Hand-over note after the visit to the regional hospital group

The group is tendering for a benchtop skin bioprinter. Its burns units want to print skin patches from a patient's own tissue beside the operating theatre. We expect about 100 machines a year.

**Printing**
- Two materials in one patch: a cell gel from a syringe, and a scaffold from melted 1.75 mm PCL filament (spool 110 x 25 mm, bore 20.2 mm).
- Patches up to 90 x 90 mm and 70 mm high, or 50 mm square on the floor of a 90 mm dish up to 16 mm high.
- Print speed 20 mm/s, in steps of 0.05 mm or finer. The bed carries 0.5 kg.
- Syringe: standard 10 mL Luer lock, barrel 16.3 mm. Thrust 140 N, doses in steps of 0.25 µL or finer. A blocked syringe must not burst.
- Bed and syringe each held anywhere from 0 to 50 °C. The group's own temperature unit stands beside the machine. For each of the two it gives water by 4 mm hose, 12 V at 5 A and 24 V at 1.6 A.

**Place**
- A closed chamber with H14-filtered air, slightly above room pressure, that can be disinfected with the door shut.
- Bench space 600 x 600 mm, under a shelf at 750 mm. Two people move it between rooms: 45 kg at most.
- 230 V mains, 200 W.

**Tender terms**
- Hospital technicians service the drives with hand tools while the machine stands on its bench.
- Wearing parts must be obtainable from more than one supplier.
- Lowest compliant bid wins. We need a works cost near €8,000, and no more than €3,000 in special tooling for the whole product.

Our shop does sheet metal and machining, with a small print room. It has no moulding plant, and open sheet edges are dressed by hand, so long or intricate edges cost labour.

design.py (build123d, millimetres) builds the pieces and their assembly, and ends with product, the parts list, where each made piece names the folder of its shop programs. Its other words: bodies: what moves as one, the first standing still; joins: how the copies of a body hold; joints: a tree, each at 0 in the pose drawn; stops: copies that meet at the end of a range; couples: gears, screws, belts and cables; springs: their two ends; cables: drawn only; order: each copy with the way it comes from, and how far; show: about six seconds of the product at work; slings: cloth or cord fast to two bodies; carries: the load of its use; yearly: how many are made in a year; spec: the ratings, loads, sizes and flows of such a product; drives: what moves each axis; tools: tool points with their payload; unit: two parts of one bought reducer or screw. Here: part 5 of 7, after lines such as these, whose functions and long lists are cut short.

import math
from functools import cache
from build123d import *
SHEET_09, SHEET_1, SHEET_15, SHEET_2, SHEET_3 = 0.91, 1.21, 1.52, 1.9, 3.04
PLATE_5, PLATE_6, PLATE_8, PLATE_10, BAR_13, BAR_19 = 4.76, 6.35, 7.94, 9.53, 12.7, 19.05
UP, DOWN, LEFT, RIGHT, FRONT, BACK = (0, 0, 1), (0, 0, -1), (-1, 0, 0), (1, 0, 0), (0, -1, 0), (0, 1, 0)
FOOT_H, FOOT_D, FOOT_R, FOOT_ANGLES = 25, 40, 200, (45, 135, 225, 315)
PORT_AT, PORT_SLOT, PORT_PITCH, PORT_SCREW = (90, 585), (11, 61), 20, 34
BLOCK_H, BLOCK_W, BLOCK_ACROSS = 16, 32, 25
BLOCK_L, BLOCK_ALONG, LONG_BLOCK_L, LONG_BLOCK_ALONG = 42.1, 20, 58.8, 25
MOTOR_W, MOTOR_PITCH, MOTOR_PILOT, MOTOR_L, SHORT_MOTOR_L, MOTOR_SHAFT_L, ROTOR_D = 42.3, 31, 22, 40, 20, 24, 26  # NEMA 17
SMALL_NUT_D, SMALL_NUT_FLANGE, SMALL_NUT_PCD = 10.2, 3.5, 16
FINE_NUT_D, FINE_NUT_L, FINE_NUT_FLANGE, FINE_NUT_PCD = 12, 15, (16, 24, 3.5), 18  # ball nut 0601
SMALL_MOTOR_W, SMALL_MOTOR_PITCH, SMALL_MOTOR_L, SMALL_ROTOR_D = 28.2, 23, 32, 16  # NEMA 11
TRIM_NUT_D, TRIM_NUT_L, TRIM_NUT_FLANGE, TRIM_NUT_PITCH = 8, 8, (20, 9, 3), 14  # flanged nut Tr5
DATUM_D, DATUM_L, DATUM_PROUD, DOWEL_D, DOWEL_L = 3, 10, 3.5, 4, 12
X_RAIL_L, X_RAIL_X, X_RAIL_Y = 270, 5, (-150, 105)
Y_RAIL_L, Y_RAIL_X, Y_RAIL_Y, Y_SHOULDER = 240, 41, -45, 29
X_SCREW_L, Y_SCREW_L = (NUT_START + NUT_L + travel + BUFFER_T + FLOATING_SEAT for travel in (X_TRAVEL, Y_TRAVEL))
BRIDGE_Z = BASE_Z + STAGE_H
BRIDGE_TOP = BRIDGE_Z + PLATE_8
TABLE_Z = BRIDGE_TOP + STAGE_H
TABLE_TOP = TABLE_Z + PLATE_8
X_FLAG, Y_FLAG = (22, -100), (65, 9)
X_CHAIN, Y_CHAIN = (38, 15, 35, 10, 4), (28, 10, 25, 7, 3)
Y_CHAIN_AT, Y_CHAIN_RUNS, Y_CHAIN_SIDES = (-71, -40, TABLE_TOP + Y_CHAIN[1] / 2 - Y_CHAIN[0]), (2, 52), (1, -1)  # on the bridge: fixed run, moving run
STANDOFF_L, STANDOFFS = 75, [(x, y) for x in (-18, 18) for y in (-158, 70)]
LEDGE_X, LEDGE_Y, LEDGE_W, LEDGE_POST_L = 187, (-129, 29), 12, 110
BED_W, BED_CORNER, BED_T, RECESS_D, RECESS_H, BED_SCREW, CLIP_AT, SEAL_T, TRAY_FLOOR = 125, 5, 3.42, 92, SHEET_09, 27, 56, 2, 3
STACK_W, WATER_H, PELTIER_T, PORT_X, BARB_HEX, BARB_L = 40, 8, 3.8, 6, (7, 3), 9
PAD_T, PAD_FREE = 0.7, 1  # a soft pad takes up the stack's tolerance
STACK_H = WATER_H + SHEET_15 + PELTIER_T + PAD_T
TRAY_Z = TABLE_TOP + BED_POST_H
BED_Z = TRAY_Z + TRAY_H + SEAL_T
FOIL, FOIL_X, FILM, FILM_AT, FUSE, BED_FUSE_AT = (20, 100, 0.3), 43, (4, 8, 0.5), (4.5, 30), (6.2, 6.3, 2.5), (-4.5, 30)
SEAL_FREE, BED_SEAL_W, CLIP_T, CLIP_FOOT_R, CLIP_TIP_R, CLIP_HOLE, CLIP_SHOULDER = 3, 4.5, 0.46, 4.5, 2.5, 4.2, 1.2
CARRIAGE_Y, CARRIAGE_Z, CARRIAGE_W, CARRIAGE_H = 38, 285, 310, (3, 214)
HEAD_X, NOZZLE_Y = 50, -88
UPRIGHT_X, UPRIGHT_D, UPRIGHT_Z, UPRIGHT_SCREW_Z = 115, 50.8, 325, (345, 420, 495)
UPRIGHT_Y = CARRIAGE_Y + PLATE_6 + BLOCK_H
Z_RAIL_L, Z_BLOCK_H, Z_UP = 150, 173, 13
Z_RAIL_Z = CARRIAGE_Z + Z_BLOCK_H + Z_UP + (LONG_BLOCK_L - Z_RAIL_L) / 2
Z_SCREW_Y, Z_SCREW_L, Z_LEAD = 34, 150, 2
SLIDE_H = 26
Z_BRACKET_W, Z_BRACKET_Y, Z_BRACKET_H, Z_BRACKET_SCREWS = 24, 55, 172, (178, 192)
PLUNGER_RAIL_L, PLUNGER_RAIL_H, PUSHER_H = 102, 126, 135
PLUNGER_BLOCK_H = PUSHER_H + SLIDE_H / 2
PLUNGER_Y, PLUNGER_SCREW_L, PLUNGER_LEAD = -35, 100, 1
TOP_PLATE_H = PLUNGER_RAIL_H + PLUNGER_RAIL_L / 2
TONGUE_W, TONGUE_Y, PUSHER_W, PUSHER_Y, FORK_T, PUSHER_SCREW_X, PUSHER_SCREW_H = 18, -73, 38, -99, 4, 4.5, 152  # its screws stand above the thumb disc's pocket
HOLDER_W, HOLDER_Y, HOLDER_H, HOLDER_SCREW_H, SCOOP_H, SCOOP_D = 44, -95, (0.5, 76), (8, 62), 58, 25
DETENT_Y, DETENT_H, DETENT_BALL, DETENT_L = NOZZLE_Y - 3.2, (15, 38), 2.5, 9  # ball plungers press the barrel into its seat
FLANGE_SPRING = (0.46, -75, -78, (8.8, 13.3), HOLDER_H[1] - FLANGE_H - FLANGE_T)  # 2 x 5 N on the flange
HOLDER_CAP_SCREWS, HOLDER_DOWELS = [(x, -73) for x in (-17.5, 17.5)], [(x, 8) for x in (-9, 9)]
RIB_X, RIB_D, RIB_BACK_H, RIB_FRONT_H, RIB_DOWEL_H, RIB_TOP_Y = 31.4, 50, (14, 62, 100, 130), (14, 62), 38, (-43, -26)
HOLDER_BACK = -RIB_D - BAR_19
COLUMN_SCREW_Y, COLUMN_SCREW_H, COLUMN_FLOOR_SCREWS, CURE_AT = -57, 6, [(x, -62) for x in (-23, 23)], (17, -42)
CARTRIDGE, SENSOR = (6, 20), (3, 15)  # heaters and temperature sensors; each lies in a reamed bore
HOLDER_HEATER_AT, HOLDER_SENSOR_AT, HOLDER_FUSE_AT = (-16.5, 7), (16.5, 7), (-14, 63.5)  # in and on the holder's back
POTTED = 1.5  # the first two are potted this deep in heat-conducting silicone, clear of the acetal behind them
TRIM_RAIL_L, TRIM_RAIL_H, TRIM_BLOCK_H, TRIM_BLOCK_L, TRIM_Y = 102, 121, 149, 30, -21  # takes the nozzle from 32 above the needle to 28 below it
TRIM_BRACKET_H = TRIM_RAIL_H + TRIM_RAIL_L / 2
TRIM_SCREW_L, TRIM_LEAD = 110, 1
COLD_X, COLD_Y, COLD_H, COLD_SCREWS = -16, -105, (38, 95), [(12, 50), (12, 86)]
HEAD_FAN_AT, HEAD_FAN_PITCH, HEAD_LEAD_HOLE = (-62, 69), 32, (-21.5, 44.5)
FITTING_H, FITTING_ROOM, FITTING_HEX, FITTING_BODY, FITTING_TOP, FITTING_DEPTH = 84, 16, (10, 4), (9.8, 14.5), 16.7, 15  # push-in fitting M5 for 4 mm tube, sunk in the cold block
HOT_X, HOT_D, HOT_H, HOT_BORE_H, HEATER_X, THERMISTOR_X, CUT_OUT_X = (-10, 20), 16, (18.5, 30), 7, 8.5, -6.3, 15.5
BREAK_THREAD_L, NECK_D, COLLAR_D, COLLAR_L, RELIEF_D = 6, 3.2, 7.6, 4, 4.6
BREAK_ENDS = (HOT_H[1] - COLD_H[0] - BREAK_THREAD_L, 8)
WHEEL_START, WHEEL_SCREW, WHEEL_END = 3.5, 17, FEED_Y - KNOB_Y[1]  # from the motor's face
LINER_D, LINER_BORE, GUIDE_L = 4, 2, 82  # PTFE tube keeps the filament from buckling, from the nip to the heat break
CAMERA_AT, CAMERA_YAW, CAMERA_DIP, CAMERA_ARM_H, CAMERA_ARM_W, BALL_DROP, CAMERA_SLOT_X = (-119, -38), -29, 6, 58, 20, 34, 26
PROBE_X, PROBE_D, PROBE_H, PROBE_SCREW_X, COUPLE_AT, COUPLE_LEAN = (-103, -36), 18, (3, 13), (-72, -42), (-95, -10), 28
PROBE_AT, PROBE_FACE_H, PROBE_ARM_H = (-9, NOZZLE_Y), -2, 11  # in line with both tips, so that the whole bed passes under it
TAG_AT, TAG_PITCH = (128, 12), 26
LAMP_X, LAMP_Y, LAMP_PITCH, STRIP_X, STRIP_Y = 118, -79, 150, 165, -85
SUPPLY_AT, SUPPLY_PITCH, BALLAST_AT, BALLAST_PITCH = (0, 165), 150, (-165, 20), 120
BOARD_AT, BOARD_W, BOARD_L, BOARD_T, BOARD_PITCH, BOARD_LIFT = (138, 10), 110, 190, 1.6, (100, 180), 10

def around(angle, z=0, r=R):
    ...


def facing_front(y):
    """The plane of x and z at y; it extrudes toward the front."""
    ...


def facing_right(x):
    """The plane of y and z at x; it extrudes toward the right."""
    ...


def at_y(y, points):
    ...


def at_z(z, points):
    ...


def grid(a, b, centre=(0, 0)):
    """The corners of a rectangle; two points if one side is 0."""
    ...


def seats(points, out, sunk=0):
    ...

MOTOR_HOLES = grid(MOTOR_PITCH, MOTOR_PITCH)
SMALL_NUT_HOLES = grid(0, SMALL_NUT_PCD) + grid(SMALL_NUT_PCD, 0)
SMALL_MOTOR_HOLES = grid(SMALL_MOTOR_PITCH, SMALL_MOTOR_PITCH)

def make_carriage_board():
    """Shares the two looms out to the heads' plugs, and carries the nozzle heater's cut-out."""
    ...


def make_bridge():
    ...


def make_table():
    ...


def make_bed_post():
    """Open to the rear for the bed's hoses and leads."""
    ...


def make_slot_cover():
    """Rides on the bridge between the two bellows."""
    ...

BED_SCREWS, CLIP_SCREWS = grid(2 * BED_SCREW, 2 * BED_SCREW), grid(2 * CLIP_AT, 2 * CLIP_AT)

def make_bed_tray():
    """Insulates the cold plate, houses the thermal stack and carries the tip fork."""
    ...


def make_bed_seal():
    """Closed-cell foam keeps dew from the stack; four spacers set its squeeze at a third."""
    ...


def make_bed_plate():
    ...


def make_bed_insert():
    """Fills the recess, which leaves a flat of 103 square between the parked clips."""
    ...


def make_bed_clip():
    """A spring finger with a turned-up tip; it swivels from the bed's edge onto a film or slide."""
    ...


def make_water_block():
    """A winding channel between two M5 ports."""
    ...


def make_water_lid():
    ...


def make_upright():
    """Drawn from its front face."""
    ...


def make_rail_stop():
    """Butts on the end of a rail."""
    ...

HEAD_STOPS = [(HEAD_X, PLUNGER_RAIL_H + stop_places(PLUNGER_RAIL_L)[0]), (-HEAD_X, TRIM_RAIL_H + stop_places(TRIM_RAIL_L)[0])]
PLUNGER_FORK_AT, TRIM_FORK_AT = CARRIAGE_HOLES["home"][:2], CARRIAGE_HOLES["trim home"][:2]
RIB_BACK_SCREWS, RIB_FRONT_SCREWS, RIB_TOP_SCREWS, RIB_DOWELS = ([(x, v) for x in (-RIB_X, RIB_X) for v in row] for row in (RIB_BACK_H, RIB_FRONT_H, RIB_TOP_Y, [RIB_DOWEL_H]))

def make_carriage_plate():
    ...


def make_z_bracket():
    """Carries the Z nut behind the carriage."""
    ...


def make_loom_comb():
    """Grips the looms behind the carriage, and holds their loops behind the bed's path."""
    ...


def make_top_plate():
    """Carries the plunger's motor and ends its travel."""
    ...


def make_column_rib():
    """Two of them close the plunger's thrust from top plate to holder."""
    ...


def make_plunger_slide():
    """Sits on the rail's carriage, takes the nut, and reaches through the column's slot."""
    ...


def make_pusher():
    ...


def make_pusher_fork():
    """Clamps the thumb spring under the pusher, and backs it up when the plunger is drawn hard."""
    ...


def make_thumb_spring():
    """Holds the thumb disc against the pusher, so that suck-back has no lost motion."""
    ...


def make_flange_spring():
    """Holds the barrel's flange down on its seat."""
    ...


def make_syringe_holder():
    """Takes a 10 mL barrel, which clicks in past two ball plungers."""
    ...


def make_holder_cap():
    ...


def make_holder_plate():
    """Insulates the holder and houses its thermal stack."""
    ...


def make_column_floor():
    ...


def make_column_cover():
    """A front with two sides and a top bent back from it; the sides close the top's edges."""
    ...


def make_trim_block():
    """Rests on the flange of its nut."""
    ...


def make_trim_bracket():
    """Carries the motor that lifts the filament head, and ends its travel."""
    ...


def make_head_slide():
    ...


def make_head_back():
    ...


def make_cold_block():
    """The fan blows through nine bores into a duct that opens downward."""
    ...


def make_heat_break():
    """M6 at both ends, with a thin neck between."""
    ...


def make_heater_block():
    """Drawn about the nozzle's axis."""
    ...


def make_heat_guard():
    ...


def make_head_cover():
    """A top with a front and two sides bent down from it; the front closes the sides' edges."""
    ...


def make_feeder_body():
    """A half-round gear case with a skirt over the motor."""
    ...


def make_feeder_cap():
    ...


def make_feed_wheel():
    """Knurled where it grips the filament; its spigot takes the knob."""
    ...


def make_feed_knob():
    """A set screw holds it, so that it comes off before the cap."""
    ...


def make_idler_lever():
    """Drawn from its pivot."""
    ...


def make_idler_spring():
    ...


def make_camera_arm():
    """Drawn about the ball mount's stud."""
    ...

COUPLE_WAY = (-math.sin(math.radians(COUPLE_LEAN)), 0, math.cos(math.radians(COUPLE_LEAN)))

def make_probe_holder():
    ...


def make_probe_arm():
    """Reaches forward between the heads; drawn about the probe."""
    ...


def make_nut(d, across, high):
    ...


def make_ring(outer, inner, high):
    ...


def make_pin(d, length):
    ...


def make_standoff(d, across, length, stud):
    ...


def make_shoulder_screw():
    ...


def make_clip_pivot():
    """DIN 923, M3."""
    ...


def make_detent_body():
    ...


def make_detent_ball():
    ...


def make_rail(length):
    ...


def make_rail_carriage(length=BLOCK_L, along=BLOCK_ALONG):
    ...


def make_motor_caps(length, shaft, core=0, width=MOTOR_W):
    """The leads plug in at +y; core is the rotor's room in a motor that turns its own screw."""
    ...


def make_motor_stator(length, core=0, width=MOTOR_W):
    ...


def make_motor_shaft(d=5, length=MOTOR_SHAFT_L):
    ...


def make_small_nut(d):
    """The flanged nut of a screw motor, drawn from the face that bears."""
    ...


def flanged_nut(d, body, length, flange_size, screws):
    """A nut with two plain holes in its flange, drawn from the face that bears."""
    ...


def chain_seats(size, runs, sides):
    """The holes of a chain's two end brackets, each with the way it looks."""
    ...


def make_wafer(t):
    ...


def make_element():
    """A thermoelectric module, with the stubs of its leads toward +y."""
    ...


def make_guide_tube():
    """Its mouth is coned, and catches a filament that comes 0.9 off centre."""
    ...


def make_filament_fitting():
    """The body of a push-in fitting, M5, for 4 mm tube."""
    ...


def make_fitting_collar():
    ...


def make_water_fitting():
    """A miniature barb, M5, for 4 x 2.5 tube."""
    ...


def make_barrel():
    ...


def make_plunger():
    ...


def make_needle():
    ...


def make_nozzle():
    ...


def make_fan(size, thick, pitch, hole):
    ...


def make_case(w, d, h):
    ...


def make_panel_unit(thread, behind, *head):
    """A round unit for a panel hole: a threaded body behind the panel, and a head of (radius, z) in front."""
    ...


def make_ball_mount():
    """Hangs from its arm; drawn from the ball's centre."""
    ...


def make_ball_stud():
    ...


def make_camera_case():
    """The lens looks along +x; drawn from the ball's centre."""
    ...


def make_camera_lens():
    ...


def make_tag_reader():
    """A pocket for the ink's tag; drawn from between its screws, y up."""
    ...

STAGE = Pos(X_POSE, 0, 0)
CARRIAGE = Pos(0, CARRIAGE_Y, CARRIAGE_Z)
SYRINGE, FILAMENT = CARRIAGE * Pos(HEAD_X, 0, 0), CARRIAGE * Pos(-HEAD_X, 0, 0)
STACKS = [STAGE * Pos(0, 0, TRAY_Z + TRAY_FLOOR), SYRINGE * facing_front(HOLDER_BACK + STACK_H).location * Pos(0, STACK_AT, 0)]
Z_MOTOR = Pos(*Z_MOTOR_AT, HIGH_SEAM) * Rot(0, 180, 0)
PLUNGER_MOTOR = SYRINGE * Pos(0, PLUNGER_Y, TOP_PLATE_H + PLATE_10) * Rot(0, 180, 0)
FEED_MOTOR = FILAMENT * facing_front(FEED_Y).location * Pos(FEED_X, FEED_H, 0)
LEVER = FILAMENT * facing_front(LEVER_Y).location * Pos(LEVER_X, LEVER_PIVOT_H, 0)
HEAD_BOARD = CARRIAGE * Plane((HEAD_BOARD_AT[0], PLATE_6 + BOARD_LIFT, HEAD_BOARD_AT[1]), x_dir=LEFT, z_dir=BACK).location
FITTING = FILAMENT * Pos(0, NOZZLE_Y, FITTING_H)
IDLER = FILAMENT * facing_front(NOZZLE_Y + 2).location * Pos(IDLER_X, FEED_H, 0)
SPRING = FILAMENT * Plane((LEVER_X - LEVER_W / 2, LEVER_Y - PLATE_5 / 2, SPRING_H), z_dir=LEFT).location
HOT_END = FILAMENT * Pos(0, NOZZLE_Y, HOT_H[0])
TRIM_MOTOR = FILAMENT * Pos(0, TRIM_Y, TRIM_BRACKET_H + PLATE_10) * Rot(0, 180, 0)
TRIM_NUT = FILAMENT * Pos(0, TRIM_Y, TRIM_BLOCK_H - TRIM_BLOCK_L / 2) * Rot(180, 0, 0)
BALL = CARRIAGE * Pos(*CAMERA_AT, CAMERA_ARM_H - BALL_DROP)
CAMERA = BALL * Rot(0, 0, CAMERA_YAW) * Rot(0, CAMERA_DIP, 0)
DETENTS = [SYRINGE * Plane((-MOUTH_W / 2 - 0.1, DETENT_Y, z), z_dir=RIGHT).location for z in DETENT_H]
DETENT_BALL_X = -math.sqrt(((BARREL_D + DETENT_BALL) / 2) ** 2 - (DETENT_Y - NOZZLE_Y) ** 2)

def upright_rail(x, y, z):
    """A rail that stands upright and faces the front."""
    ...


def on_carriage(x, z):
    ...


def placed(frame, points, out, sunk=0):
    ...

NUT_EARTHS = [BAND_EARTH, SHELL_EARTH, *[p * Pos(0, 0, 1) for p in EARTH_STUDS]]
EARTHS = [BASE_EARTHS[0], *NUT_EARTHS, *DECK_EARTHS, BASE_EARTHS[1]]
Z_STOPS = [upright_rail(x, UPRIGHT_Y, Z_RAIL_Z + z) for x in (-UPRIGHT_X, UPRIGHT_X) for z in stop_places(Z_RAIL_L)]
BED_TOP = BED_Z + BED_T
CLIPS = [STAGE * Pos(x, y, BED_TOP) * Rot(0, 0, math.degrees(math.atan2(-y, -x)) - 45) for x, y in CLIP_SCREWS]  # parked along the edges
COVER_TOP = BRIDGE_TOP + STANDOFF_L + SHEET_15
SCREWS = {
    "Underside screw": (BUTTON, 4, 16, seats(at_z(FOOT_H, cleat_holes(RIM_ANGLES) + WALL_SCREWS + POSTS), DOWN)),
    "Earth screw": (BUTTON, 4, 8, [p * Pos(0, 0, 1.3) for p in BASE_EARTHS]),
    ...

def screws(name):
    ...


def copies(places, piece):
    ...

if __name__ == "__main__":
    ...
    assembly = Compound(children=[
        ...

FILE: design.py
        *copies([STAGE * Pos(*X_FLAG, BRIDGE_TOP - 40), STAGE * Pos(*Y_FLAG, TABLE_TOP - 40)], make_pin(3, 40)),  # Stage flag
        *copies(placed(CARRIAGE, [(0, Z_BRACKET_Y - 6, Z_BRACKET_H + SLIDE_H / 2), (PLUNGER_FORK_AT[0], -BLOCK_H - 8, PLUNGER_BLOCK_H), (TRIM_FORK_AT[0], -BLOCK_H - 8, TRIM_BLOCK_H)], BACK), make_pin(3, 16)),  # Head flag
        STAGE * Pos(0, 0, BRIDGE_Z) * make_bridge(),  # Bridge-1
        STAGE * Pos(0, 0, TABLE_Z) * make_table(),  # Table-1
        *copies([STAGE * Pos(*p, BRIDGE_TOP) for p in STANDOFFS], make_standoff(4, 7, STANDOFF_L, 7)),  # Cover standoff
        STAGE * Pos(0, 0, COVER_TOP) * make_slot_cover(),  # Slot cover-1
        STAGE * Pos(0, 0, TABLE_TOP) * make_bed_post(),  # Bed post-1
        STAGE * Pos(0, 0, TRAY_Z) * make_bed_tray(),  # Bed tray-1
        STAGE * Pos(0, 0, BED_Z - (SEAL_T + SEAL_FREE) / 2) * make_bed_seal(),  # Bed seal-1
        *copies([STAGE * Pos(*p, BED_Z - SEAL_T) for p in BED_SCREWS], make_ring(7, 3.2, SEAL_T)),  # Bed spacer
        STAGE * Pos(0, 0, BED_Z) * make_bed_plate(),  # Bed plate-1
        STAGE * Pos(0, 0, BED_TOP - RECESS_H) * make_bed_insert(),  # Bed insert-1
        *copies(CLIPS, make_bed_clip()),  # Bed clip
        *copies([p * Pos(0, 0, CLIP_T) for p in CLIPS], make_ring(9, 4.3, 0.5)),  # Clip washer
        *copies(CLIPS, make_clip_pivot()),  # Clip pivot
        *copies(STACKS, make_water_block()),  # Water block
        *copies([p * Pos(0, 0, WATER_H) for p in STACKS], make_water_lid()),  # Water lid
        *copies([p * Pos(0, 0, WATER_H + SHEET_15) * Rot(0, 0, a) for p, a in zip(STACKS, (0, -90))], make_element()),  # Thermoelectric element
        *copies(placed(STAGE, at_z(BED_Z, grid(2 * FOIL_X, 0)), DOWN), make_case(*FOIL)),  # Heater foil
        STAGE * Pos(*FILM_AT, BED_Z - FILM[2]) * make_case(*FILM),  # Bed thermistor-1
        *copies(placed(STAGE, [(*BED_FUSE_AT, BED_Z)], DOWN) + placed(SYRINGE, at_y(HOLDER_BACK, [HOLDER_FUSE_AT]), BACK), make_case(*FUSE)),  # Thermal fuse
        *copies([p * Pos(0, 0, STACK_H - PAD_T) for p in STACKS], make_wafer(PAD_FREE)),  # Gap pad
        *copies([q for p in STACKS for q in placed(p, at_z(0, grid(2 * PORT_X, 0)), DOWN)], make_water_fitting()),  # Water fitting
        *copies([Pos(x, UPRIGHT_Y, 0) for x in (-UPRIGHT_X, UPRIGHT_X)], make_upright()),  # Upright
        *copies([upright_rail(x, UPRIGHT_Y, Z_RAIL_Z) for x in (-UPRIGHT_X, UPRIGHT_X)], make_rail(Z_RAIL_L)),  # Z rail
        *copies([upright_rail(x, UPRIGHT_Y, CARRIAGE_Z + Z_BLOCK_H) for x in (-UPRIGHT_X, UPRIGHT_X)], make_rail_carriage(LONG_BLOCK_L, LONG_BLOCK_ALONG)),  # Z rail carriage
        *copies(Z_STOPS + [on_carriage(*p) for p in HEAD_STOPS], make_rail_stop()),  # Rail stop
        Z_MOTOR * make_motor_caps(MOTOR_L, 8, ROTOR_D),  # Z motor caps-1
        Z_MOTOR * make_motor_stator(MOTOR_L, ROTOR_D),  # Z motor stator-1
        Z_MOTOR * make_motor_shaft(8, Z_SCREW_L),  # Z screw-1
        CARRIAGE * Pos(0, Z_SCREW_Y, Z_BRACKET_H + SLIDE_H) * make_small_nut(8),  # Z nut-1
        CARRIAGE * Pos(0, Z_SCREW_Y, Z_BRACKET_H) * make_z_bracket(),  # Z bracket-1
        CARRIAGE * make_carriage_plate(),  # Carriage plate-1
        CARRIAGE * make_loom_comb(),  # Loom comb-1
        HEAD_BOARD * make_carriage_board(),  # Carriage board-1
        on_carriage(HEAD_X, PLUNGER_RAIL_H) * make_rail(PLUNGER_RAIL_L),  # Plunger rail-1
        on_carriage(HEAD_X, PLUNGER_BLOCK_H) * make_rail_carriage(),  # Plunger rail carriage-1
        SYRINGE * Pos(0, 0, TOP_PLATE_H) * make_top_plate(),  # Top plate-1
        PLUNGER_MOTOR * make_motor_caps(SHORT_MOTOR_L, 6, ROTOR_D),  # Plunger motor caps-1
        PLUNGER_MOTOR * make_motor_stator(SHORT_MOTOR_L, ROTOR_D),  # Plunger motor stator-1
        PLUNGER_MOTOR * make_motor_shaft(6, PLUNGER_SCREW_L),  # Plunger screw-1
        SYRINGE * Pos(0, PLUNGER_Y, PUSHER_H + SLIDE_H) * flanged_nut(6, FINE_NUT_D, FINE_NUT_L, FINE_NUT_FLANGE, grid(0, FINE_NUT_PCD)),  # Plunger nut-1
        *copies(placed(SYRINGE, at_z(PUSHER_H + SLIDE_H + FINE_NUT_FLANGE[2], grid(0, FINE_NUT_PCD, (0, PLUNGER_Y))), UP), make_nut(3, 5.5, 2.4)),  # Flange nut
        SYRINGE * Pos(0, 0, PUSHER_H) * make_plunger_slide(),  # Plunger slide-1
        SYRINGE * Pos(0, 0, PUSHER_H) * make_pusher(),  # Pusher-1
        SYRINGE * Pos(0, 0, PUSHER_H) * make_pusher_fork(),  # Pusher fork-1
        SYRINGE * Pos(0, 0, PUSHER_H + FORK_T) * Rot(0, 0, -90) * Rot(180, 0, 0) * make_thumb_spring(),  # Thumb spring-1
        *copies([SYRINGE * Pos(x, 0, 0) for x in (-RIB_X, RIB_X)], make_column_rib()),  # Column rib
        *copies(placed(SYRINGE, at_y(-RIB_D, RIB_DOWELS) + at_y(HOLDER_BACK, HOLDER_DOWELS), FRONT, DOWEL_L / 2), make_pin(DOWEL_D, DOWEL_L)),  # Holder dowel
        *copies(placed(SYRINGE, [(0, -RIB_D, z) for z in HOLDER_SCREW_H], BACK), make_ring(7, 3.2, 0.5)),  # Holder washer
        *copies(placed(SYRINGE, [(0, 0.5 - RIB_D, z) for z in HOLDER_SCREW_H], BACK), make_nut(3, 5.5, 2.4)),  # Holder nut
        SYRINGE * make_holder_plate(),  # Holder plate-1
        SYRINGE * make_syringe_holder(),  # Syringe holder-1
        SYRINGE * facing_front(HOLDER_BACK - POTTED).location * Pos(*HOLDER_HEATER_AT) * make_pin(*CARTRIDGE),  # Holder heater-1
        *copies(DETENTS, make_detent_body()),  # Detent body
        *copies([SYRINGE * Pos(DETENT_BALL_X, DETENT_Y, z) for z in DETENT_H], make_detent_ball()),  # Detent ball
        SYRINGE * Pos(0, 0, HOLDER_H[1]) * Rot(0, 0, -90) * make_flange_spring(),  # Flange spring-1
        SYRINGE * Pos(0, 0, HOLDER_H[1] + FLANGE_SPRING[0]) * make_holder_cap(),  # Holder cap-1
        SYRINGE * make_column_floor(),  # Column floor-1
        SYRINGE * make_column_cover(),  # Column cover-1
        SYRINGE * Pos(*CURE_AT, 0) * Rot(180, 0, 0) * make_panel_unit(8, 14, (4.7, 0), (4.7, 12), (4, 13)),  # Curing lamp-1
        SYRINGE * Pos(*CURE_AT, SHEET_15) * make_nut(8, 10, 2.5),  # Curing lamp nut-1
        SYRINGE * Pos(0, NOZZLE_Y, 0) * make_barrel(),  # Syringe barrel-1
        SYRINGE * Pos(0, NOZZLE_Y, 0) * make_plunger(),  # Syringe plunger-1
        SYRINGE * Pos(0, NOZZLE_Y, 0) * make_needle(),  # Needle-1
        on_carriage(-HEAD_X, TRIM_RAIL_H) * make_rail(TRIM_RAIL_L),  # Trim rail-1
        on_carriage(-HEAD_X, TRIM_BLOCK_H) * make_rail_carriage(),  # Trim rail carriage-1
        FILAMENT * Pos(0, 0, TRIM_BLOCK_H) * make_trim_block(),  # Trim block-1
        FILAMENT * Pos(0, 0, TRIM_BRACKET_H) * make_trim_bracket(),  # Trim bracket-1
        TRIM_MOTOR * make_motor_caps(SMALL_MOTOR_L, 5, SMALL_ROTOR_D, SMALL_MOTOR_W),  # Trim motor caps-1
        TRIM_MOTOR * make_motor_stator(SMALL_MOTOR_L, SMALL_ROTOR_D, SMALL_MOTOR_W),  # Trim motor stator-1
        TRIM_MOTOR * make_motor_shaft(5, TRIM_SCREW_L),  # Trim screw-1
        TRIM_NUT * flanged_nut(5, TRIM_NUT_D, TRIM_NUT_L, TRIM_NUT_FLANGE, grid(TRIM_NUT_PITCH, 0)),  # Trim nut-1
        FILAMENT * make_head_slide(),  # Head slide-1
        FILAMENT * make_head_back(),  # Head back-1
        FILAMENT * make_cold_block(),  # Cold block-1
        FILAMENT * facing_right(COLD_X - 10).location * Pos(*HEAD_FAN_AT) * make_fan(40, 10, HEAD_FAN_PITCH, 3.4),  # Head fan-1
        FITTING * make_filament_fitting(),  # Filament fitting-1
        FITTING * make_fitting_collar(),  # Fitting collar-1
        FITTING * Pos(0, 0, FITTING_TOP - FITTING_DEPTH) * make_guide_tube(),  # Guide tube-1
        FILAMENT * Pos(0, NOZZLE_Y, COLD_H[0] + BREAK_ENDS[1]) * make_ring(LINER_D, LINER_BORE, FITTING_H - 4 - COLD_H[0] - BREAK_ENDS[1]),  # Liner-1
        FILAMENT * Pos(0, NOZZLE_Y, COLD_H[0]) * make_heat_break(),  # Heat break-1
        HOT_END * make_heater_block(),  # Heater block-1
        HOT_END * make_nozzle(),  # Nozzle-1
        HOT_END * Pos(HEATER_X, 12, HOT_BORE_H) * Rot(90, 0, 0) * make_pin(*CARTRIDGE),  # Cartridge heater-1
        *copies(placed(HOT_END, [(THERMISTOR_X, 9, HOT_BORE_H)], FRONT) + placed(SYRINGE, at_y(HOLDER_BACK - POTTED, [HOLDER_SENSOR_AT]), FRONT), make_pin(*SENSOR)),  # Thermistor
        HOT_END * Pos(CUT_OUT_X, 9, HOT_BORE_H) * Rot(90, 0, 0) * make_pin(*SENSOR),  # Cut-out sensor-1
        FILAMENT * make_heat_guard(),  # Heat guard-1
        FILAMENT * make_head_cover(),  # Head cover-1
        FILAMENT * make_feeder_body(),  # Feeder body-1
        FILAMENT * make_feeder_cap(),  # Feeder cap-1
        FEED_MOTOR * make_feed_wheel(),  # Feed wheel-1
        FEED_MOTOR * Pos(0, 0, WHEEL_END) * make_feed_knob(),  # Feed knob-1
        LEVER * make_idler_lever(),  # Idler lever-1
        LEVER * make_shoulder_screw(),  # Lever pivot-1
        IDLER * make_pin(3, 10),  # Idler pin-1
        IDLER * make_ring(5.2, 3, 4),  # Idler inner ring-1
        IDLER * make_ring(10, 5.3, 4),  # Idler outer ring-1
        SPRING * make_idler_spring(),  # Idler spring-1
        BALL * Pos(0, 0, BALL_DROP) * make_camera_arm(),  # Camera arm-1
        BALL * make_ball_mount(),  # Ball mount-1
        CAMERA * make_ball_stud(),  # Ball stud-1
        CAMERA * make_camera_case(),  # Camera case-1
        CAMERA * make_camera_lens(),  # Camera lens-1
        CARRIAGE * make_probe_holder(),  # Probe holder-1
        CARRIAGE * Pos(*PROBE_AT, PROBE_ARM_H) * make_probe_arm(),  # Probe arm-1
        CARRIAGE * Pos(*PROBE_AT, PROBE_FACE_H) * make_pin(6, 30),  # Height probe-1
        CARRIAGE * Pos(*PROBE_AT, PROBE_ARM_H + BAR_13) * make_nut(6, 10, 3),  # Probe nut-1
        CARRIAGE * seats([(*COUPLE_AT, sum(PROBE_H) / 2)], COUPLE_WAY, 25)[0] * make_pin(3, 34),  # Thermocouple-1
        CARRIAGE * facing_front(0).location * Pos(*TAG_AT) * make_tag_reader(),  # Tag reader-1
        *screws("Underside screw"),  # Underside screw
        *screws("Earth screw"),  # Earth screw
        *screws("Band earth screw"),  # Band earth screw
        *screws("Shell earth screw"),  # Shell earth screw
        *screws("Deck earth screw"),  # Deck earth screw
        *screws("X rail screw"),  # X rail screw
        *screws("Y rail screw"),  # Y rail screw
        *screws("X support bolt"),  # X support bolt
        *screws("X nut screw"),  # X nut screw
        *screws("X motor screw"),  # X motor screw
        *screws("X motor plate bolt"),  # X motor plate bolt
        *screws("X housing bolt"),  # X housing bolt
        *screws("X spacer screw"),  # X spacer screw
        *screws("X plate screw"),  # X plate screw
        *screws("Y support bolt"),  # Y support bolt
        *screws("Y nut screw"),  # Y nut screw
        *screws("Y motor screw"),  # Y motor screw
        *screws("Y motor plate bolt"),  # Y motor plate bolt
        *screws("Y housing bolt"),  # Y housing bolt
        *screws("Y spacer screw"),  # Y spacer screw
        *screws("Y plate screw"),  # Y plate screw
        *screws("X fork screw"),  # X fork screw
        *screws("Y fork screw"),  # Y fork screw
        *screws("Z fork screw"),  # Z fork screw
        *screws("Plunger fork screw"),  # Plunger fork screw
        *screws("Trim fork screw"),  # Trim fork screw
        *screws("Tip fork screw"),  # Tip fork screw
        *screws("Bed post screw"),  # Bed post screw
        *screws("Slot cover screw"),  # Slot cover screw
        *screws("Tray screw"),  # Tray screw
        *screws("Bed screw"),  # Bed screw
        *screws("Ledge screw"),  # Ledge screw
        *screws("Fixed anchor screw"),  # Fixed anchor screw
        *screws("Moving anchor screw"),  # Moving anchor screw
        *screws("X chain screw"),  # X chain screw
        *screws("Y chain screw"),  # Y chain screw
        *screws("Table chain screw"),  # Table chain screw
        *screws("Wall clip screw"),  # Wall clip screw
        *screws("Deck clip screw"),  # Deck clip screw
        *screws("Bridge clip screw"),  # Bridge clip screw
        *screws("Hatch screw"),  # Hatch screw
        *screws("Floor screw"),  # Floor screw
        *screws("Back wall screw"),  # Back wall screw
        *screws("Panel screw"),  # Panel screw
        *screws("Thermometer screw"),  # Thermometer screw
        *screws("Z rail screw"),  # Z rail screw
        *screws("Z stop screw"),  # Z stop screw
        *screws("Carriage screw"),  # Carriage screw
        *screws("Z bracket screw"),  # Z bracket screw
        *screws("Z nut screw"),  # Z nut screw
        *screws("Z motor screw"),  # Z motor screw
        *screws("Head rail screw"),  # Head rail screw
        *screws("Head stop screw"),  # Head stop screw
        *screws("Slide screw"),  # Slide screw
        *screws("Plunger motor screw"),  # Plunger motor screw
        *screws("Top plate screw"),  # Top plate screw
        *screws("Plunger nut screw"),  # Plunger nut screw
        *screws("Rib screw"),  # Rib screw
        *screws("Rib top screw"),  # Rib top screw
        *screws("Holder plate screw"),  # Holder plate screw
        *screws("Holder screw"),  # Holder screw
        *screws("Holder cap screw"),  # Holder cap screw
        *screws("Column floor screw"),  # Column floor screw
        *screws("Column screw"),  # Column screw
        *screws("Pusher screw"),  # Pusher screw
        *screws("Fork screw"),  # Fork screw
        *screws("Trim block screw"),  # Trim block screw
        *screws("Trim bracket screw"),  # Trim bracket screw
        *screws("Trim motor screw"),  # Trim motor screw
        *screws("Trim nut screw"),  # Trim nut screw
        *screws("Head slide screw"),  # Head slide screw
        *screws("Head screw"),  # Head screw
        *screws("Cold block screw"),  # Cold block screw
        *screws("Head fan screw"),  # Head fan screw
        *screws("Guard screw"),  # Guard screw
        *screws("Head cover screw"),  # Head cover screw
        *screws("Heater set screw"),  # Heater set screw
        *screws("Wheel set screw"),  # Wheel set screw
        *screws("Knob set screw"),  # Knob set screw
        *screws("Spring screw"),  # Spring screw
        *screws("Feed motor screw"),  # Feed motor screw
        *screws("Feeder screw"),  # Feeder screw
        *screws("Feeder cap screw"),  # Feeder cap screw
        *screws("Camera arm screw"),  # Camera arm screw
        *screws("Ball mount screw"),  # Ball mount screw
        *screws("Probe holder screw"),  # Probe holder screw
        *screws("Probe arm screw"),  # Probe arm screw
        *screws("Comb screw"),  # Comb screw
        *screws("Tag reader screw"),  # Tag reader screw
        *screws("Carriage board screw"),  # Carriage board screw
        *screws("Spool seat screw"),  # Spool seat screw
        *screws("Deck screw"),  # Deck screw
        *screws("Shell cleat screw"),  # Shell cleat screw
        *screws("Top cleat screw"),  # Top cleat screw
        *screws("Lamp screw"),  # Lamp screw
        *screws("Supply screw"),  # Supply screw
        *screws("Ballast screw"),  # Ballast screw
        *screws("Board screw"),  # Board screw
        *screws("Loom clamp screw"),  # Loom clamp screw
        *screws("Hood screw"),  # Hood screw
        *screws("Fan screw"),  # Fan screw
        *screws("Bezel screw"),  # Bezel screw
        *screws("Screen screw"),  # Screen screw
        *screws("Base band screw"),  # Base band screw
        *screws("Rear band screw"),  # Rear band screw
        *screws("Strap screw"),  # Strap screw
        *screws("Shell screw"),  # Shell screw
        *screws("Top band screw"),  # Top band screw
        *screws("Top strap screw"),  # Top strap screw
        *screws("Lid screw"),  # Lid screw
        *screws("Port screw"),  # Port screw
        *screws("Hinge screw"),  # Hinge screw
        *screws("Door screw"),  # Door screw
    ])


# ---------------------------------------------------------------- product
def each(*names):
    """All copies of these screws."""
    return [f"{name}-{k + 1}" for name in names for k in range(len(SCREWS[name][3]))]


def some(name, *numbers):
    return [f"{name}-{n}" for n in numbers]


def upto(name, count):
    return some(name, *range(1, count + 1))


def one(*names):
    return [f"{name}-1" for name in names]


def point(frame, p=(0, 0, 0)):
    return [round(v, 3) for v in (frame * Pos(*p)).position]


def heading(frame, way=UP):
    return [round(v, 6) for v in (frame * Pos(*way)).position - frame.position]


def thread(d, pitch, start, end, male=False):
    return {"male": male, "d": d, "pitch": pitch, "from": list(start), "to": list(end)}


def tapped(points, out, d, depth):
    return [thread(d, {2.5: 0.45, 3: 0.5, 4: 0.7, 6: 1}[d], p, Vector(p) - Vector(out) * depth) for p in points]


def axial(d, pitch, z0, z1, male=False):
    return thread(d, pitch, (0, 0, z0), (0, 0, z1), male)


def made(material, finish, *names, **more):
    return {name: {"folder": name.lower().replace(" ", "_"), "material": material, "finish": finish, **more} for name in names}


def bought(what, finish, grams, *threads, **more):
    return {"bought": what, "finish": finish, "grams": grams, **({"threads": list(threads)} if threads else {}), **more}


def guide(name, length, along=BLOCK_ALONG):
    long = along == LONG_BLOCK_ALONG
    what = f"profile rail and carriage miniature 15, {'long' if long else 'standard'}, {length} long, {6.37 if long else 4.61} kN"
    return {f"{name} rail": bought(what, "ground steel", round(1.06 * length), material="bearing steel"),
            f"{name} rail carriage": bought(what, "ground steel", 92 if long else 59, *tapped(at_z(BLOCK_H, grid(along, BLOCK_ACROSS)), UP, 3, 4), material="bearing steel")}


def ball_screw(name, length):
    what = f"ball screw and nut 12 x 4, thread {length} long, 8.8 kN"
    return {f"{name} screw": bought(what, "bright steel", round(0.8 * length + 36), axial(10, 1, -36, -20, True), material="bearing steel"),
            f"{name} nut": bought(what, "grey steel", 137, material="bearing steel")}


def screw_motor(name, what, grams, d, lead, length, nut_finish, *nut_threads, face=(MOTOR_HOLES, 3)):
    caps, stator, nut = grams
    return {f"{name} motor caps": bought(what, "aluminium", caps, *tapped(at_z(0, face[0]), UP, face[1], 4.5)),
            f"{name} motor stator": bought(what, "black paint", stator),
            f"{name} screw": bought(what, "bright steel", round(0.0055 * d * d * length), axial(d, lead, 3, length, True)),
            f"{name} nut": bought(what, nut_finish, nut, *nut_threads)}


def cable_chain(name, what, grams, *threads):
    links, bracket = grams
    return {name: bought(what, "black plastic", links, *threads[2:], material="PA6"), f"{name} bracket": bought(what, "black plastic", bracket, *threads[:2], material="PA6")}


def panel_unit(name, what, finish, grams, d, nut_h):
    return {name: bought(what, finish, grams, axial(d, 1, 0, -11, True)), f"{name} nut": bought(f"panel nut M{d} x 1", "nickel", round(0.0035 * d * d * nut_h, 1), axial(d, 1, 0, nut_h))}


def put(what, way=UP, travel=60):
    return {"put": what if isinstance(what, list) else [what], "from": list(way), "travel": travel}


def fasten(*names):
    """A step for the screws of one name that go in the same way."""
    steps = []
    for name in names:
        _, _, length, places = SCREWS[name]
        ways = {}
        for copy, place in zip(each(name), places):
            ways.setdefault(tuple(heading(place)), []).append(copy)
        steps += [put(together, way, length + 10) for way, together in ways.items()]
    return steps


def group(name, steps, way=UP, travel=60):
    return [{"group": name, "steps": steps}, put("@" + name, way, travel)]


def stepper(n):
    return [f"Stepper {part}-{n}" for part in ("caps", "stator", "shaft")]


def stage_steps(axis, n, frame, along):
    """Rails, screw and motor of one bed axis."""
    out, back = heading(frame), heading(frame, DOWN)
    return [put(some("Datum pin", 2 * n - 1, 2 * n), UP, 15), put(upto(f"{axis} rail", 2)), *fasten(f"{axis} rail screw"), put(upto(f"{axis} rail carriage", 2), along, 130),
            put(some("Rail spacer", 2 * n - 1, 2 * n)), *fasten(f"{axis} spacer screw"), put(f"Home fork-{n}"), *fasten(f"{axis} fork screw"),
            *group(f"{axis} screw set", [
                put(one(f"{axis} screw", f"{axis} nut")), put(f"Nut housing-{n}", back, 110), *fasten(f"{axis} nut screw"),
                *group(f"{axis} fixed end", [put([f"Fixed support-{n}", f"Fixed bearing rings-{n}"]), put(f"Buffer-{2 * n - 1}", out, 10)], back, 70),
                put(f"Bearing lock nut-{n}", back, 30),
                *group(f"{axis} floating end", [put([f"Floating support-{n}", f"Floating bearing ring-{n}"]), put(f"Buffer-{2 * n}", back, 10)], out, 30),
                put(f"Circlip-{n}", out, 15), put(f"Coupling-{n}", back, 20)]),
            *fasten(f"{axis} support bolt"),
            *group(f"{axis} motor", [put(f"Motor plate-{n}"), put(stepper(n), back, 30), *fasten(f"{axis} motor screw")], back, 20),
            *fasten(f"{axis} motor plate bolt")]


def stack_steps(n):
    out, back = heading(STACKS[n - 1]), heading(STACKS[n - 1], DOWN)
    return [*group(f"water block {n}", [put(f"Water block-{n}"), put(f"Water lid-{n}", out, 10), put(some("Water fitting", 2 * n - 1, 2 * n), back, 10)], out, 30),
            put(f"Thermoelectric element-{n}", out, 20), put(f"Gap pad-{n}", out, 20)]


def through_door(what, angle):
    return {"put": what, "path": [list(around(angle, 0, -60)), [0, -220, 0]]}


def earth_parts(n):
    return [f"Toothed washer-{n}", f"Earth tag-{n}"] + [f"Earth nut-{n - 1}"] * (1 < n <= 1 + len(NUT_EARTHS))


def earth_steps(n):
    return [put(c, heading(EARTHS[n - 1]), 20) for c in earth_parts(n)]


def panel_steps(name, place, n=1):
    return [put(f"{name}-{n}", around(place[0], 0, 1), 40), put(f"{name} nut-{n}", around(place[0], 0, -1), 34)]


ALUMINIUM, BENDING, STEEL, ACETAL, STAINLESS = "aluminium 6061-T6", "aluminium 5052-H32", "steel DC01", "acetal (POM)", "stainless steel 303"
STEPPER = "NEMA stepper motor 17, 42 x 40, D shaft 5, 0.42 N m"
FOOT, SCREEN_UNIT, SYRINGE_UNIT = "levelling foot M8, 40 across, with rubber pad", "7 inch touch screen computer 5 V 8 W", "syringe 10 mL, Luer lock, barrel 16.3, as supplied with the ink"
FIXED_UNIT, FLOATING_UNIT = "fixed support unit BK10, paired angular-contact bearings", "floating support unit BF10, ball bearing 608"
LAMP, BALL_HEAD, CAMERA_UNIT = "germicidal lamp T5 6 W 254 nm with fitting", "mini ball head M6 with clamp screw", "USB camera 5 V 1 W, 120 degree lens, with 2 m of lead"
DETENT, PUSH_IN = "ball plunger M4 x 9, slot, stainless, 4 to 9 N", "push-in fitting M5 for 4 mm tube"
SCREW_FINISH = {f"{name} screw": "blackened steel" for name in ("Port", "Lid", "Base band", "Rear band", "Strap", "Top strap", "Column", "Head")}

PIECES = {
    **made(STEEL, "white paint", "Base band", "Band strap", "Rear band", "Chamber shell", "Top band", "Rear top band", "Lid", "Lid hoop", "Mains hood", "Head cover", "Heat guard"),
    **made(STEEL, "zinc steel", "Spool seat"),
    **made(BENDING, "white paint", "Floor", "Seam hoop", "Bellows anchor", "Service panel", "Slot cover", "Column floor", "Feeder cap"),
    **made(BENDING, "white paint", "Column cover", inside="black paint"),
    **made(ALUMINIUM, "white paint", "Left wall", "Right wall", "Back wall", "Deck", "Carriage plate", "Fixed leaf", "Door leaf", "Pusher", "Pusher fork",
           "Syringe holder", "Holder cap", "Head slide", "Head back", "Camera arm"),
    **made(ALUMINIUM, "anodised aluminium", "Base plate", "Rim cleat", "Floor post", "Rail spacer", "Nut housing", "Motor plate", "Bridge", "Table", "Bed post",
           "Bed plate", "Upright", "Z bracket", "Trim bracket", "Trim block", "Probe holder", "Probe arm", "Idler lever", "Spool holder", "Column rib", "Chain anchor"),
    **made(BENDING, "anodised aluminium", "Bellows ledge", "Bed insert"),
    **made(ALUMINIUM, "black anodised aluminium", "Top plate", "Plunger slide"),
    **made(ALUMINIUM, "black anodised aluminium", "Cold block", threads=tapped([(0, NOZZLE_Y, COLD_H[0])], DOWN, 6, 10)),
    **made(ALUMINIUM, "aluminium", "Heater block", threads=[axial(6, 1, 0, HOT_H[1] - HOT_H[0])]),
    **made(ALUMINIUM, "aluminium", "Water block", "Water lid"),
    **made(ACETAL, "white plastic", "Bed tray", "Holder plate", "Rail stop", "Feeder body"),
    **made(ACETAL, "black plastic", "Feed knob", "Loom clamp"),
    **made(STAINLESS, "stainless steel", "Feed wheel"),
    **made(STAINLESS, "stainless steel", "Heat break", threads=[axial(6, 1, end, end - math.copysign(BREAK_THREAD_L, end), True) for end in BREAK_ENDS]),
    **made("stainless spring steel 301", "stainless steel", "Bed clip", "Flange spring", "Thumb spring", flexible=True),
    **made("spring steel", "spring steel", "Idler spring"),
    **made("ABS", "white plastic", "Door frame", "Base hatch"),
    **made("ABS", "dark grey plastic", "Port plate"),
    **made("acrylic", "clear", "Window"),
    **made("rubber", "black rubber", "Buffer"),
    **made("foam", "black foam", "Bed seal", "Filter seal"),
    **made("resin", "white paint", "Screen bezel"),
    **made("PETG", "grey plastic", "Filter hood", "Loom comb"),
    **made("FR4", "green", "Control board", "Carriage board"),

    **guide("X", X_RAIL_L), **guide("Y", Y_RAIL_L), **guide("Z", Z_RAIL_L, LONG_BLOCK_ALONG), **guide("Plunger", PLUNGER_RAIL_L), **guide("Trim", TRIM_RAIL_L),
    **ball_screw("X", X_SCREW_L), **ball_screw("Y", Y_SCREW_L),
    **screw_motor("Z", "NEMA 17 stepper, 0.42 N m, with integral lead screw Tr8 x 2 x 150 and brass nut", (54, 220, 14), 8, Z_LEAD, Z_SCREW_L, "brass",
                  axial(8, Z_LEAD, -10, 5), *tapped(at_z(SMALL_NUT_FLANGE, SMALL_NUT_HOLES), UP, 3, SMALL_NUT_FLANGE)),
    **screw_motor("Plunger", "ball screw stepper motor 17 x 20, 6 x 1, 100 long, 0.14 N m, 1 A", (104, 30, 15), 6, PLUNGER_LEAD, PLUNGER_SCREW_L, "grey steel",
                  axial(6, PLUNGER_LEAD, FINE_NUT_FLANGE[2] - FINE_NUT_L, FINE_NUT_FLANGE[2])),
    **screw_motor("Trim", "NEMA 11 stepper, 0.06 N m, 0.67 A, with integral lead screw Tr5 x 1 x 110 and brass nut", (25, 80, 5), 5, TRIM_LEAD, TRIM_SCREW_L, "brass",
                  axial(5, TRIM_LEAD, TRIM_NUT_FLANGE[2] - TRIM_NUT_L, TRIM_NUT_FLANGE[2]), face=(SMALL_MOTOR_HOLES, 2.5)),
    **cable_chain("X chain", "cable chain 10 x 30, radius 38, with end brackets", (70, 3)),
    **cable_chain("Y chain", "cable chain 7 x 20, radius 28, with end brackets, one with M3 bushes", (25, 2), *tapped(*chain_seats(Y_CHAIN, Y_CHAIN_RUNS, Y_CHAIN_SIDES)[0], 3, Y_CHAIN[4])),
    "P-clip": bought("nylon P-clip 4 mm, 10 wide, M4, black", "black plastic", 0.55, material="PA6", flexible=True),
    "Detent body": bought(DETENT, "stainless steel", 0.5, axial(4, 0.7, 0, -DETENT_L, True)), "Detent ball": bought(DETENT, "stainless steel", 0.06),
    "Clip pivot": bought("slotted shoulder screw DIN 923 M3 x 1.2", "stainless steel", 0.9, axial(3, 0.5, 0, -4.5, True)),
    "Clip washer": {"bought": "DIN137 M4"}, "Holder washer": {"bought": "ISO7089 M3"}, "Holder nut": {"bought": "ISO4032 M3"}, "Flange nut": {"bought": "ISO4032 M3"},
    "Datum pin": {"bought": "ISO2338 3x10"}, "Wall dowel": {"bought": "ISO2338 3x10"}, "Holder dowel": {"bought": "ISO2338 4x12"},
    **{name: {"bought": "sanitary silicone sealant, by the cartridge", "finish": "white silicone", "material": "silicone"} for name in ("Floor seal", "Wall seal", "Deck seal")},
    "Stepper caps": bought(STEPPER, "aluminium", 53, *tapped(at_z(0, MOTOR_HOLES), UP, 3, 4.5)),
    "Stepper stator": bought(STEPPER, "black paint", 223),
    "Stepper shaft": bought(STEPPER, "ground steel", 4),
    "Fixed support": bought(FIXED_UNIT, "blackened steel", 350),
    "Fixed bearing rings": bought(FIXED_UNIT, "ground steel", 25),
    "Bearing lock nut": bought("bearing lock nut M10 x 1", "blackened steel", 9, axial(10, 1, 0, 8)),
    "Floating support": bought(FLOATING_UNIT, "blackened steel", 270),
    "Floating bearing ring": bought(FLOATING_UNIT, "ground steel", 4),
    "Circlip": bought("circlip DIN 471 for a shaft of 8", "blackened steel", 0.25, material="spring steel", flexible=True),
    "Coupling": bought("beam coupling with clamp hubs, 20 x 25, bores 5 and 8", "aluminium", 16),
    "Home fork": bought("optical fork sensor 5 V, gap 5", "black plastic", 3),
    "Stage flag": {"bought": "ISO2338 3x40"}, "Head flag": {"bought": "ISO2338 3x16"}, "Idler pin": {"bought": "ISO2338 3x10"}, "Hinge pin": {"bought": "ISO2338 4x28"},
    "Hinge washer": {"bought": "NYLON M4"}, "Hinge nut": {"bought": "ISO4032 M3"}, "Foot nut": {"bought": "ISO4035 M8"},
    "Door magnet": {"bought": "MAGNET 12x4"}, "Switch magnet": {"bought": "MAGNET 8x3"}, "Spool magnet": {"bought": "MAGNET 15x5"},
    "Idler inner ring": {"bought": "BEARING 623"}, "Idler outer ring": {"bought": "BEARING 623"},
    "Fan insert": {"bought": "INSERT M4x6"}, "Earth nut": {"bought": "ISO4032 M4"}, "Supply washer": {"bought": "ISO7089 M4"},
    "Earth stud": bought("capacitor-discharge weld stud M4, 10 long", "copper plated steel", 0.9, axial(4, 0.7, 2, 10, True), material="mild steel S235"),
    "Bed spacer": bought("nylon spacer 7 x 3.2 x 2", "white plastic", 0.07, material="PA6"),
    "Riser bush": bought("ribbed nylon cable bush for a hole of 36", "white plastic", 0.7, material="PA6"),
    "Toothed washer": bought("toothed lock washer DIN 6798 M4", "zinc steel", 0.14),
    "Cable bush": bought("ribbed nylon cable bush for a hole of 8.5", "white plastic", 0.13, material="PA6"),
    "Loom bush": bought("ribbed nylon cable bush for a hole of 13, short", "white plastic", 0.2, material="PA6"),
    "Long bush": bought("ribbed nylon cable bush for a hole of 13, long", "white plastic", 0.27, material="PA6"),
    "USB bush": bought("ribbed nylon cable bush for a hole of 20", "white plastic", 0.45, material="PA6"),
    "Hose bush": bought("ribbed nylon cable bush for a hole of 26", "white plastic", 0.6, material="PA6"),
    "Lever pivot": bought("shoulder screw 4 x 5, M3 x 6", "stainless steel", 1.5, axial(3, 0.5, 0, -6, True)),
    "Cover standoff": bought("hexagon standoff M4 x 75, male and female", "nickel", 24, axial(4, 0.7, 0, -7, True), axial(4, 0.7, STANDOFF_L, STANDOFF_L - 9)),
    "Board standoff": bought("hexagon standoff M3 x 10, male and female", "nickel", 2, axial(3, 0.5, 0, -4.5, True), axial(3, 0.5, BOARD_LIFT, BOARD_LIFT - 7)),
    "Ledge standoff": bought("hexagon standoff M4 x 110, male and female", "nickel", 35, axial(4, 0.7, 0, -7, True), axial(4, 0.7, LEDGE_POST_L, LEDGE_POST_L - 9)),
    "Foot": bought(FOOT, "stainless steel", 110, axial(8, 1.25, 16, FOOT_H + 7.5, True)),
    "Foot pad": bought(FOOT, "black rubber", 5, material="rubber"),
    "Left bellows": {"bought": "flat pleated way cover 164 wide, 12 pleats 13.5 deep, hook-and-loop ends", "finish": "dark grey cloth", "material": "cloth"},
    "Right bellows": {"bought": "flat pleated way cover 164 wide, 12 pleats 13.5 deep, hook-and-loop ends, shut", "finish": "dark grey cloth", "material": "cloth"},
    "Front bellows": {"bought": "flat pleated way cover 50 wide, 9 pleats 10 deep, hook-and-loop ends", "finish": "dark grey cloth", "material": "cloth"},
    "Rear bellows": {"bought": "flat pleated way cover 50 wide, 9 pleats 10 deep, hook-and-loop ends, shut", "finish": "dark grey cloth", "material": "cloth"},
    "Door gasket": {"bought": "self-adhesive soft polyurethane foam tape 6 x 6, at most 3 kPa when squeezed by 40 %, by the metre", "finish": "white foam", "material": "foam"},
    "Thermoelectric element": bought("thermoelectric module 40 x 40, 12 V 50 W", "white ceramic", 22, material="ceramic"),
    "Heater foil": bought("self-adhesive polyimide heater foil 20 x 100, 24 V 15 W", "amber plastic", 1),
    "Bed thermistor": bought("film thermistor 4 x 8 x 0.5, 10 kilohm, 1 %", "amber plastic", 0.03),
    "Thermal fuse": bought("thermal fuse 102 C, 250 V 2 A, square case, radial leads", "black plastic", 0.25),
    "Holder heater": bought("cartridge heater 6 x 20, 24 V 30 W", "stainless steel", 4),
    "Gap pad": bought("soft self-adhesive thermal gap pad 40 x 40 x 1, 3 W/m K", "grey rubber", 4, material="silicone"),
    "Guide tube": bought("PTFE tube 4 x 2, cut 82 long, one end coned", "white plastic", 1.7, material="PTFE"),
    "Liner": bought("PTFE tube 4 x 2, cut 34 long", "white plastic", 0.7, material="PTFE"),
    "Water fitting": bought("miniature barb fitting M5 for 4 x 2.5 tube, hexagon 7, with sealing ring", "nickel", 1.6, axial(5, 0.8, 0, -4, True)),
    "Filament fitting": bought(PUSH_IN, "blackened steel", 7.6, axial(5, 0.8, 0, -4, True)),
    "Fitting collar": bought(PUSH_IN, "black plastic", 0.14),
    "Nozzle": bought("long-tip printer nozzle M6, 0.4 mm, 24 long, for 1.75 mm filament", "stainless steel", 2.5, axial(6, 1, 0, 5.5, True), material="stainless steel 304"),
    "Cartridge heater": bought("cartridge heater 6 x 20, 24 V 40 W", "stainless steel", 4),
    "Thermistor": bought("cartridge thermistor 3 x 15, 100 kilohm, 1 %", "stainless steel", 1),
    "Cut-out sensor": bought("cartridge sensor PT1000, 3 x 15, for the heater's thermal cut-out", "stainless steel", 1),
    "Head fan": bought("fan 40 x 10, 24 V 1 W", "black plastic", 14),
    "Filter fan": bought("high-pressure fan 120 x 38, 24 V 24 W, 300 Pa", "black plastic", 330),
    "Filter": bought("HEPA filter H14, 130 x 130 x 30", "white paper", 120),
    "Syringe barrel": bought(SYRINGE_UNIT, "clear", 5, material="PP"),
    "Syringe plunger": bought(SYRINGE_UNIT, "clear", 4, material="PP"),
    "Needle": bought("dispensing needle 1/2 inch, 0.3 mm bore, Luer lock hub", "black plastic", 0.5, material="PP"),
    "Spool": bought("spool of 1.75 mm PCL filament, 110 x 25", "white plastic", 130),
    "Lamp fitting": bought(LAMP, "white plastic", 45, *tapped(at_z(0, grid(0, LAMP_PITCH)), UP, 3, 6)),
    "Germicidal tube": bought(LAMP, "clear", 20, material="glass"),
    "Light strip": bought("LED strip light 24 V 2 W, blue-white, self-adhesive", "#7fd4ff plastic", 5),
    "Lamp ballast": bought("electronic ballast 24 V for two 6 W tubes", "white plastic", 80),
    "Power supply": bought("enclosed medical power supply 230 V to 24 V 200 W, at least 85 % efficient, with line filter", "aluminium", 660, *tapped(at_z(0, grid(SUPPLY_PITCH, 0)), DOWN, 4, 5)),
    "Screen computer": bought(SCREEN_UNIT, "black plastic", 260),
    "Screen glass": bought(SCREEN_UNIT, "#a8f4ff plastic", 40),
    "USB ports": bought("panel USB hub, three type A sockets", "nickel", 25, *tapped(at_z(-1.3, grid(0, 2 * PORT_SCREW)), UP, 3, 6)),
    **panel_unit("Power button", "panel push button 19 mm, momentary, 24 V 2 A", "black plastic", 18, 19, 3),
    **panel_unit("Stop button", "emergency stop button 16 mm, head 30, twist release, 2 NC", "#d2201e plastic", 25, 16, 4),
    **panel_unit("Water coupler", "bulkhead quick coupler M10 x 1 with shut-off valve, for 4 mm tube", "nickel", 18, 10, 3),
    **panel_unit("Temperature socket", "circular panel socket GX16, 6 poles, 5 A", "nickel", 12, 16, 3),
    **panel_unit("Link socket", "circular panel socket GX16, 4 poles, 5 A", "nickel", 12, 16, 3),
    **panel_unit("Curing lamp", "curing LED flood lamp 405 nm 24 V 1 W, 120 degree beam, M8", "black anodised aluminium", 4, 8, 2.5),
    "Mains inlet": bought("IEC C14 inlet with 4 A fuse, snap-in, 250 V", "black plastic", 14, material="PA6"),
    "Mains plug": bought("IEC C13 connector of the mains lead, 250 V 10 A", "black plastic", 40, material="PVC"),
    "Mains switch": bought("rocker switch, two poles, 250 V 6 A, snap-in", "black plastic", 6, material="PA6"),
    "Earth tag": bought("earth tag for M4, three blades", "tin", 0.3),
    "Door switch": bought("reed switch 24 V 0.5 A, self-adhesive", "white plastic", 6),
    "Thermometer": bought("panel thermometer with LED display 5 V", "#5a1020 plastic", 8, *tapped(at_z(0, grid(22, 0)), DOWN, 3, 5)),
    "Ball mount": bought(BALL_HEAD, "black anodised aluminium", 24, axial(6, 1, BALL_DROP, BALL_DROP - 9)),
    "Ball stud": bought(BALL_HEAD, "black anodised aluminium", 8, axial(6, 1, -12, -16, True)),
    "Camera case": bought(CAMERA_UNIT, "white plastic", 45, axial(6, 1, -12, -17)),
    "Camera lens": bought(CAMERA_UNIT, "black plastic", 5),
    "Height probe": bought("convergent-beam optical height probe M6, 24 V, NPN, trips at 45 mm", "blackened steel", 5, axial(6, 1, 0, 30, True)),
    "Probe nut": {"bought": "ISO4035 M6"},  # locks the probe at its height
    "Thermocouple": bought("sheathed thermocouple type K, 3 mm, with 1.5 m of type K lead", "blackened steel", 2),
    "Tag reader": bought("USB NFC tag reader 5 V with tag pocket and 2 m of lead", "white plastic", 15),
    **{name: {"bought": f"TAPPING {d}x{length}" if standard == "TAPPING" else f"{standard} M{d}x{length}", "finish": SCREW_FINISH.get(name, "stainless steel")}
       for name, (standard, d, length, _) in SCREWS.items()},
}


def rotor(axis, n):
    return [f"{axis} screw-1", *[f"{name}-{n}" for name in ("Fixed bearing rings", "Bearing lock nut", "Floating bearing ring", "Circlip", "Coupling", "Stepper shaft")]]


def stack(n):
    return [f"{name}-{n}" for name in ("Water block", "Water lid", "Thermoelectric element", "Gap pad")] + some("Water fitting", 2 * n - 1, 2 * n)


DECK_BUSHES, WALL_BUSHES = upto("Cable bush", 2) + upto("Loom bush", 4), some("Cable bush", 3, 4) + ["Loom bush-5"]
CARRIAGE_BUSHES, UNDER_BED = upto("Long bush", 6) + upto("USB bush", 2) + ["Hose bush-1"], upto("Heater foil", 2) + one("Bed thermistor", "Thermal fuse")
IN_HOLDER, HEAD_STANDOFFS = ["Holder heater-1", "Thermistor-2", "Thermal fuse-2"], some("Board standoff", 7, 8, 9, 10)
BODIES = {
    "frame": ["Base plate-1"],
    "x rotor": rotor("X", 1),
    "bridge": one("Bridge", "X nut", "Nut housing", "Stage flag", "Slot cover", "Chain anchor", "X chain bracket", "Y chain bracket", "Front bellows", "Rear bellows") + ["P-clip-3"] + some("Datum pin", 3, 4)
    + some("X chain screw", 1, 2) + each("Moving anchor screw", "Y chain screw", "Bridge clip screw") + upto("X rail carriage", 2) + upto("Rail spacer", 2) + upto("Y rail", 2) + upto("Cover standoff", 4)
    + [f"{name}-2" for name in ("Fixed support", "Floating support", "Motor plate", "Stepper caps", "Stepper stator", "Home fork")] + some("Buffer", 3, 4)
    + each("X nut screw", "X housing bolt", "X spacer screw", "X plate screw", "Y rail screw", "Y support bolt", "Y motor screw", "Y motor plate bolt", "Y fork screw", "Slot cover screw"),
    "y rotor": rotor("Y", 2),
    "bed": one("Table", "Y nut", "Bed post", "Bed tray", "Bed seal", "Bed plate", "Bed insert", "Y chain") + ["Nut housing-2", "Stage flag-2", "Home fork-6"] + upto("Y rail carriage", 2) + some("Rail spacer", 3, 4)
    + upto("Clip pivot", 4) + upto("Clip washer", 4) + upto("Bed spacer", 4) + stack(1) + UNDER_BED
    + each("Y nut screw", "Y housing bolt", "Y spacer screw", "Y plate screw", "Bed post screw", "Tray screw", "Bed screw", "Table chain screw", "Tip fork screw"),
    **{f"clip {n}": [f"Bed clip-{n}"] for n in range(1, 5)},
    "z rotor": ["Z screw-1"],
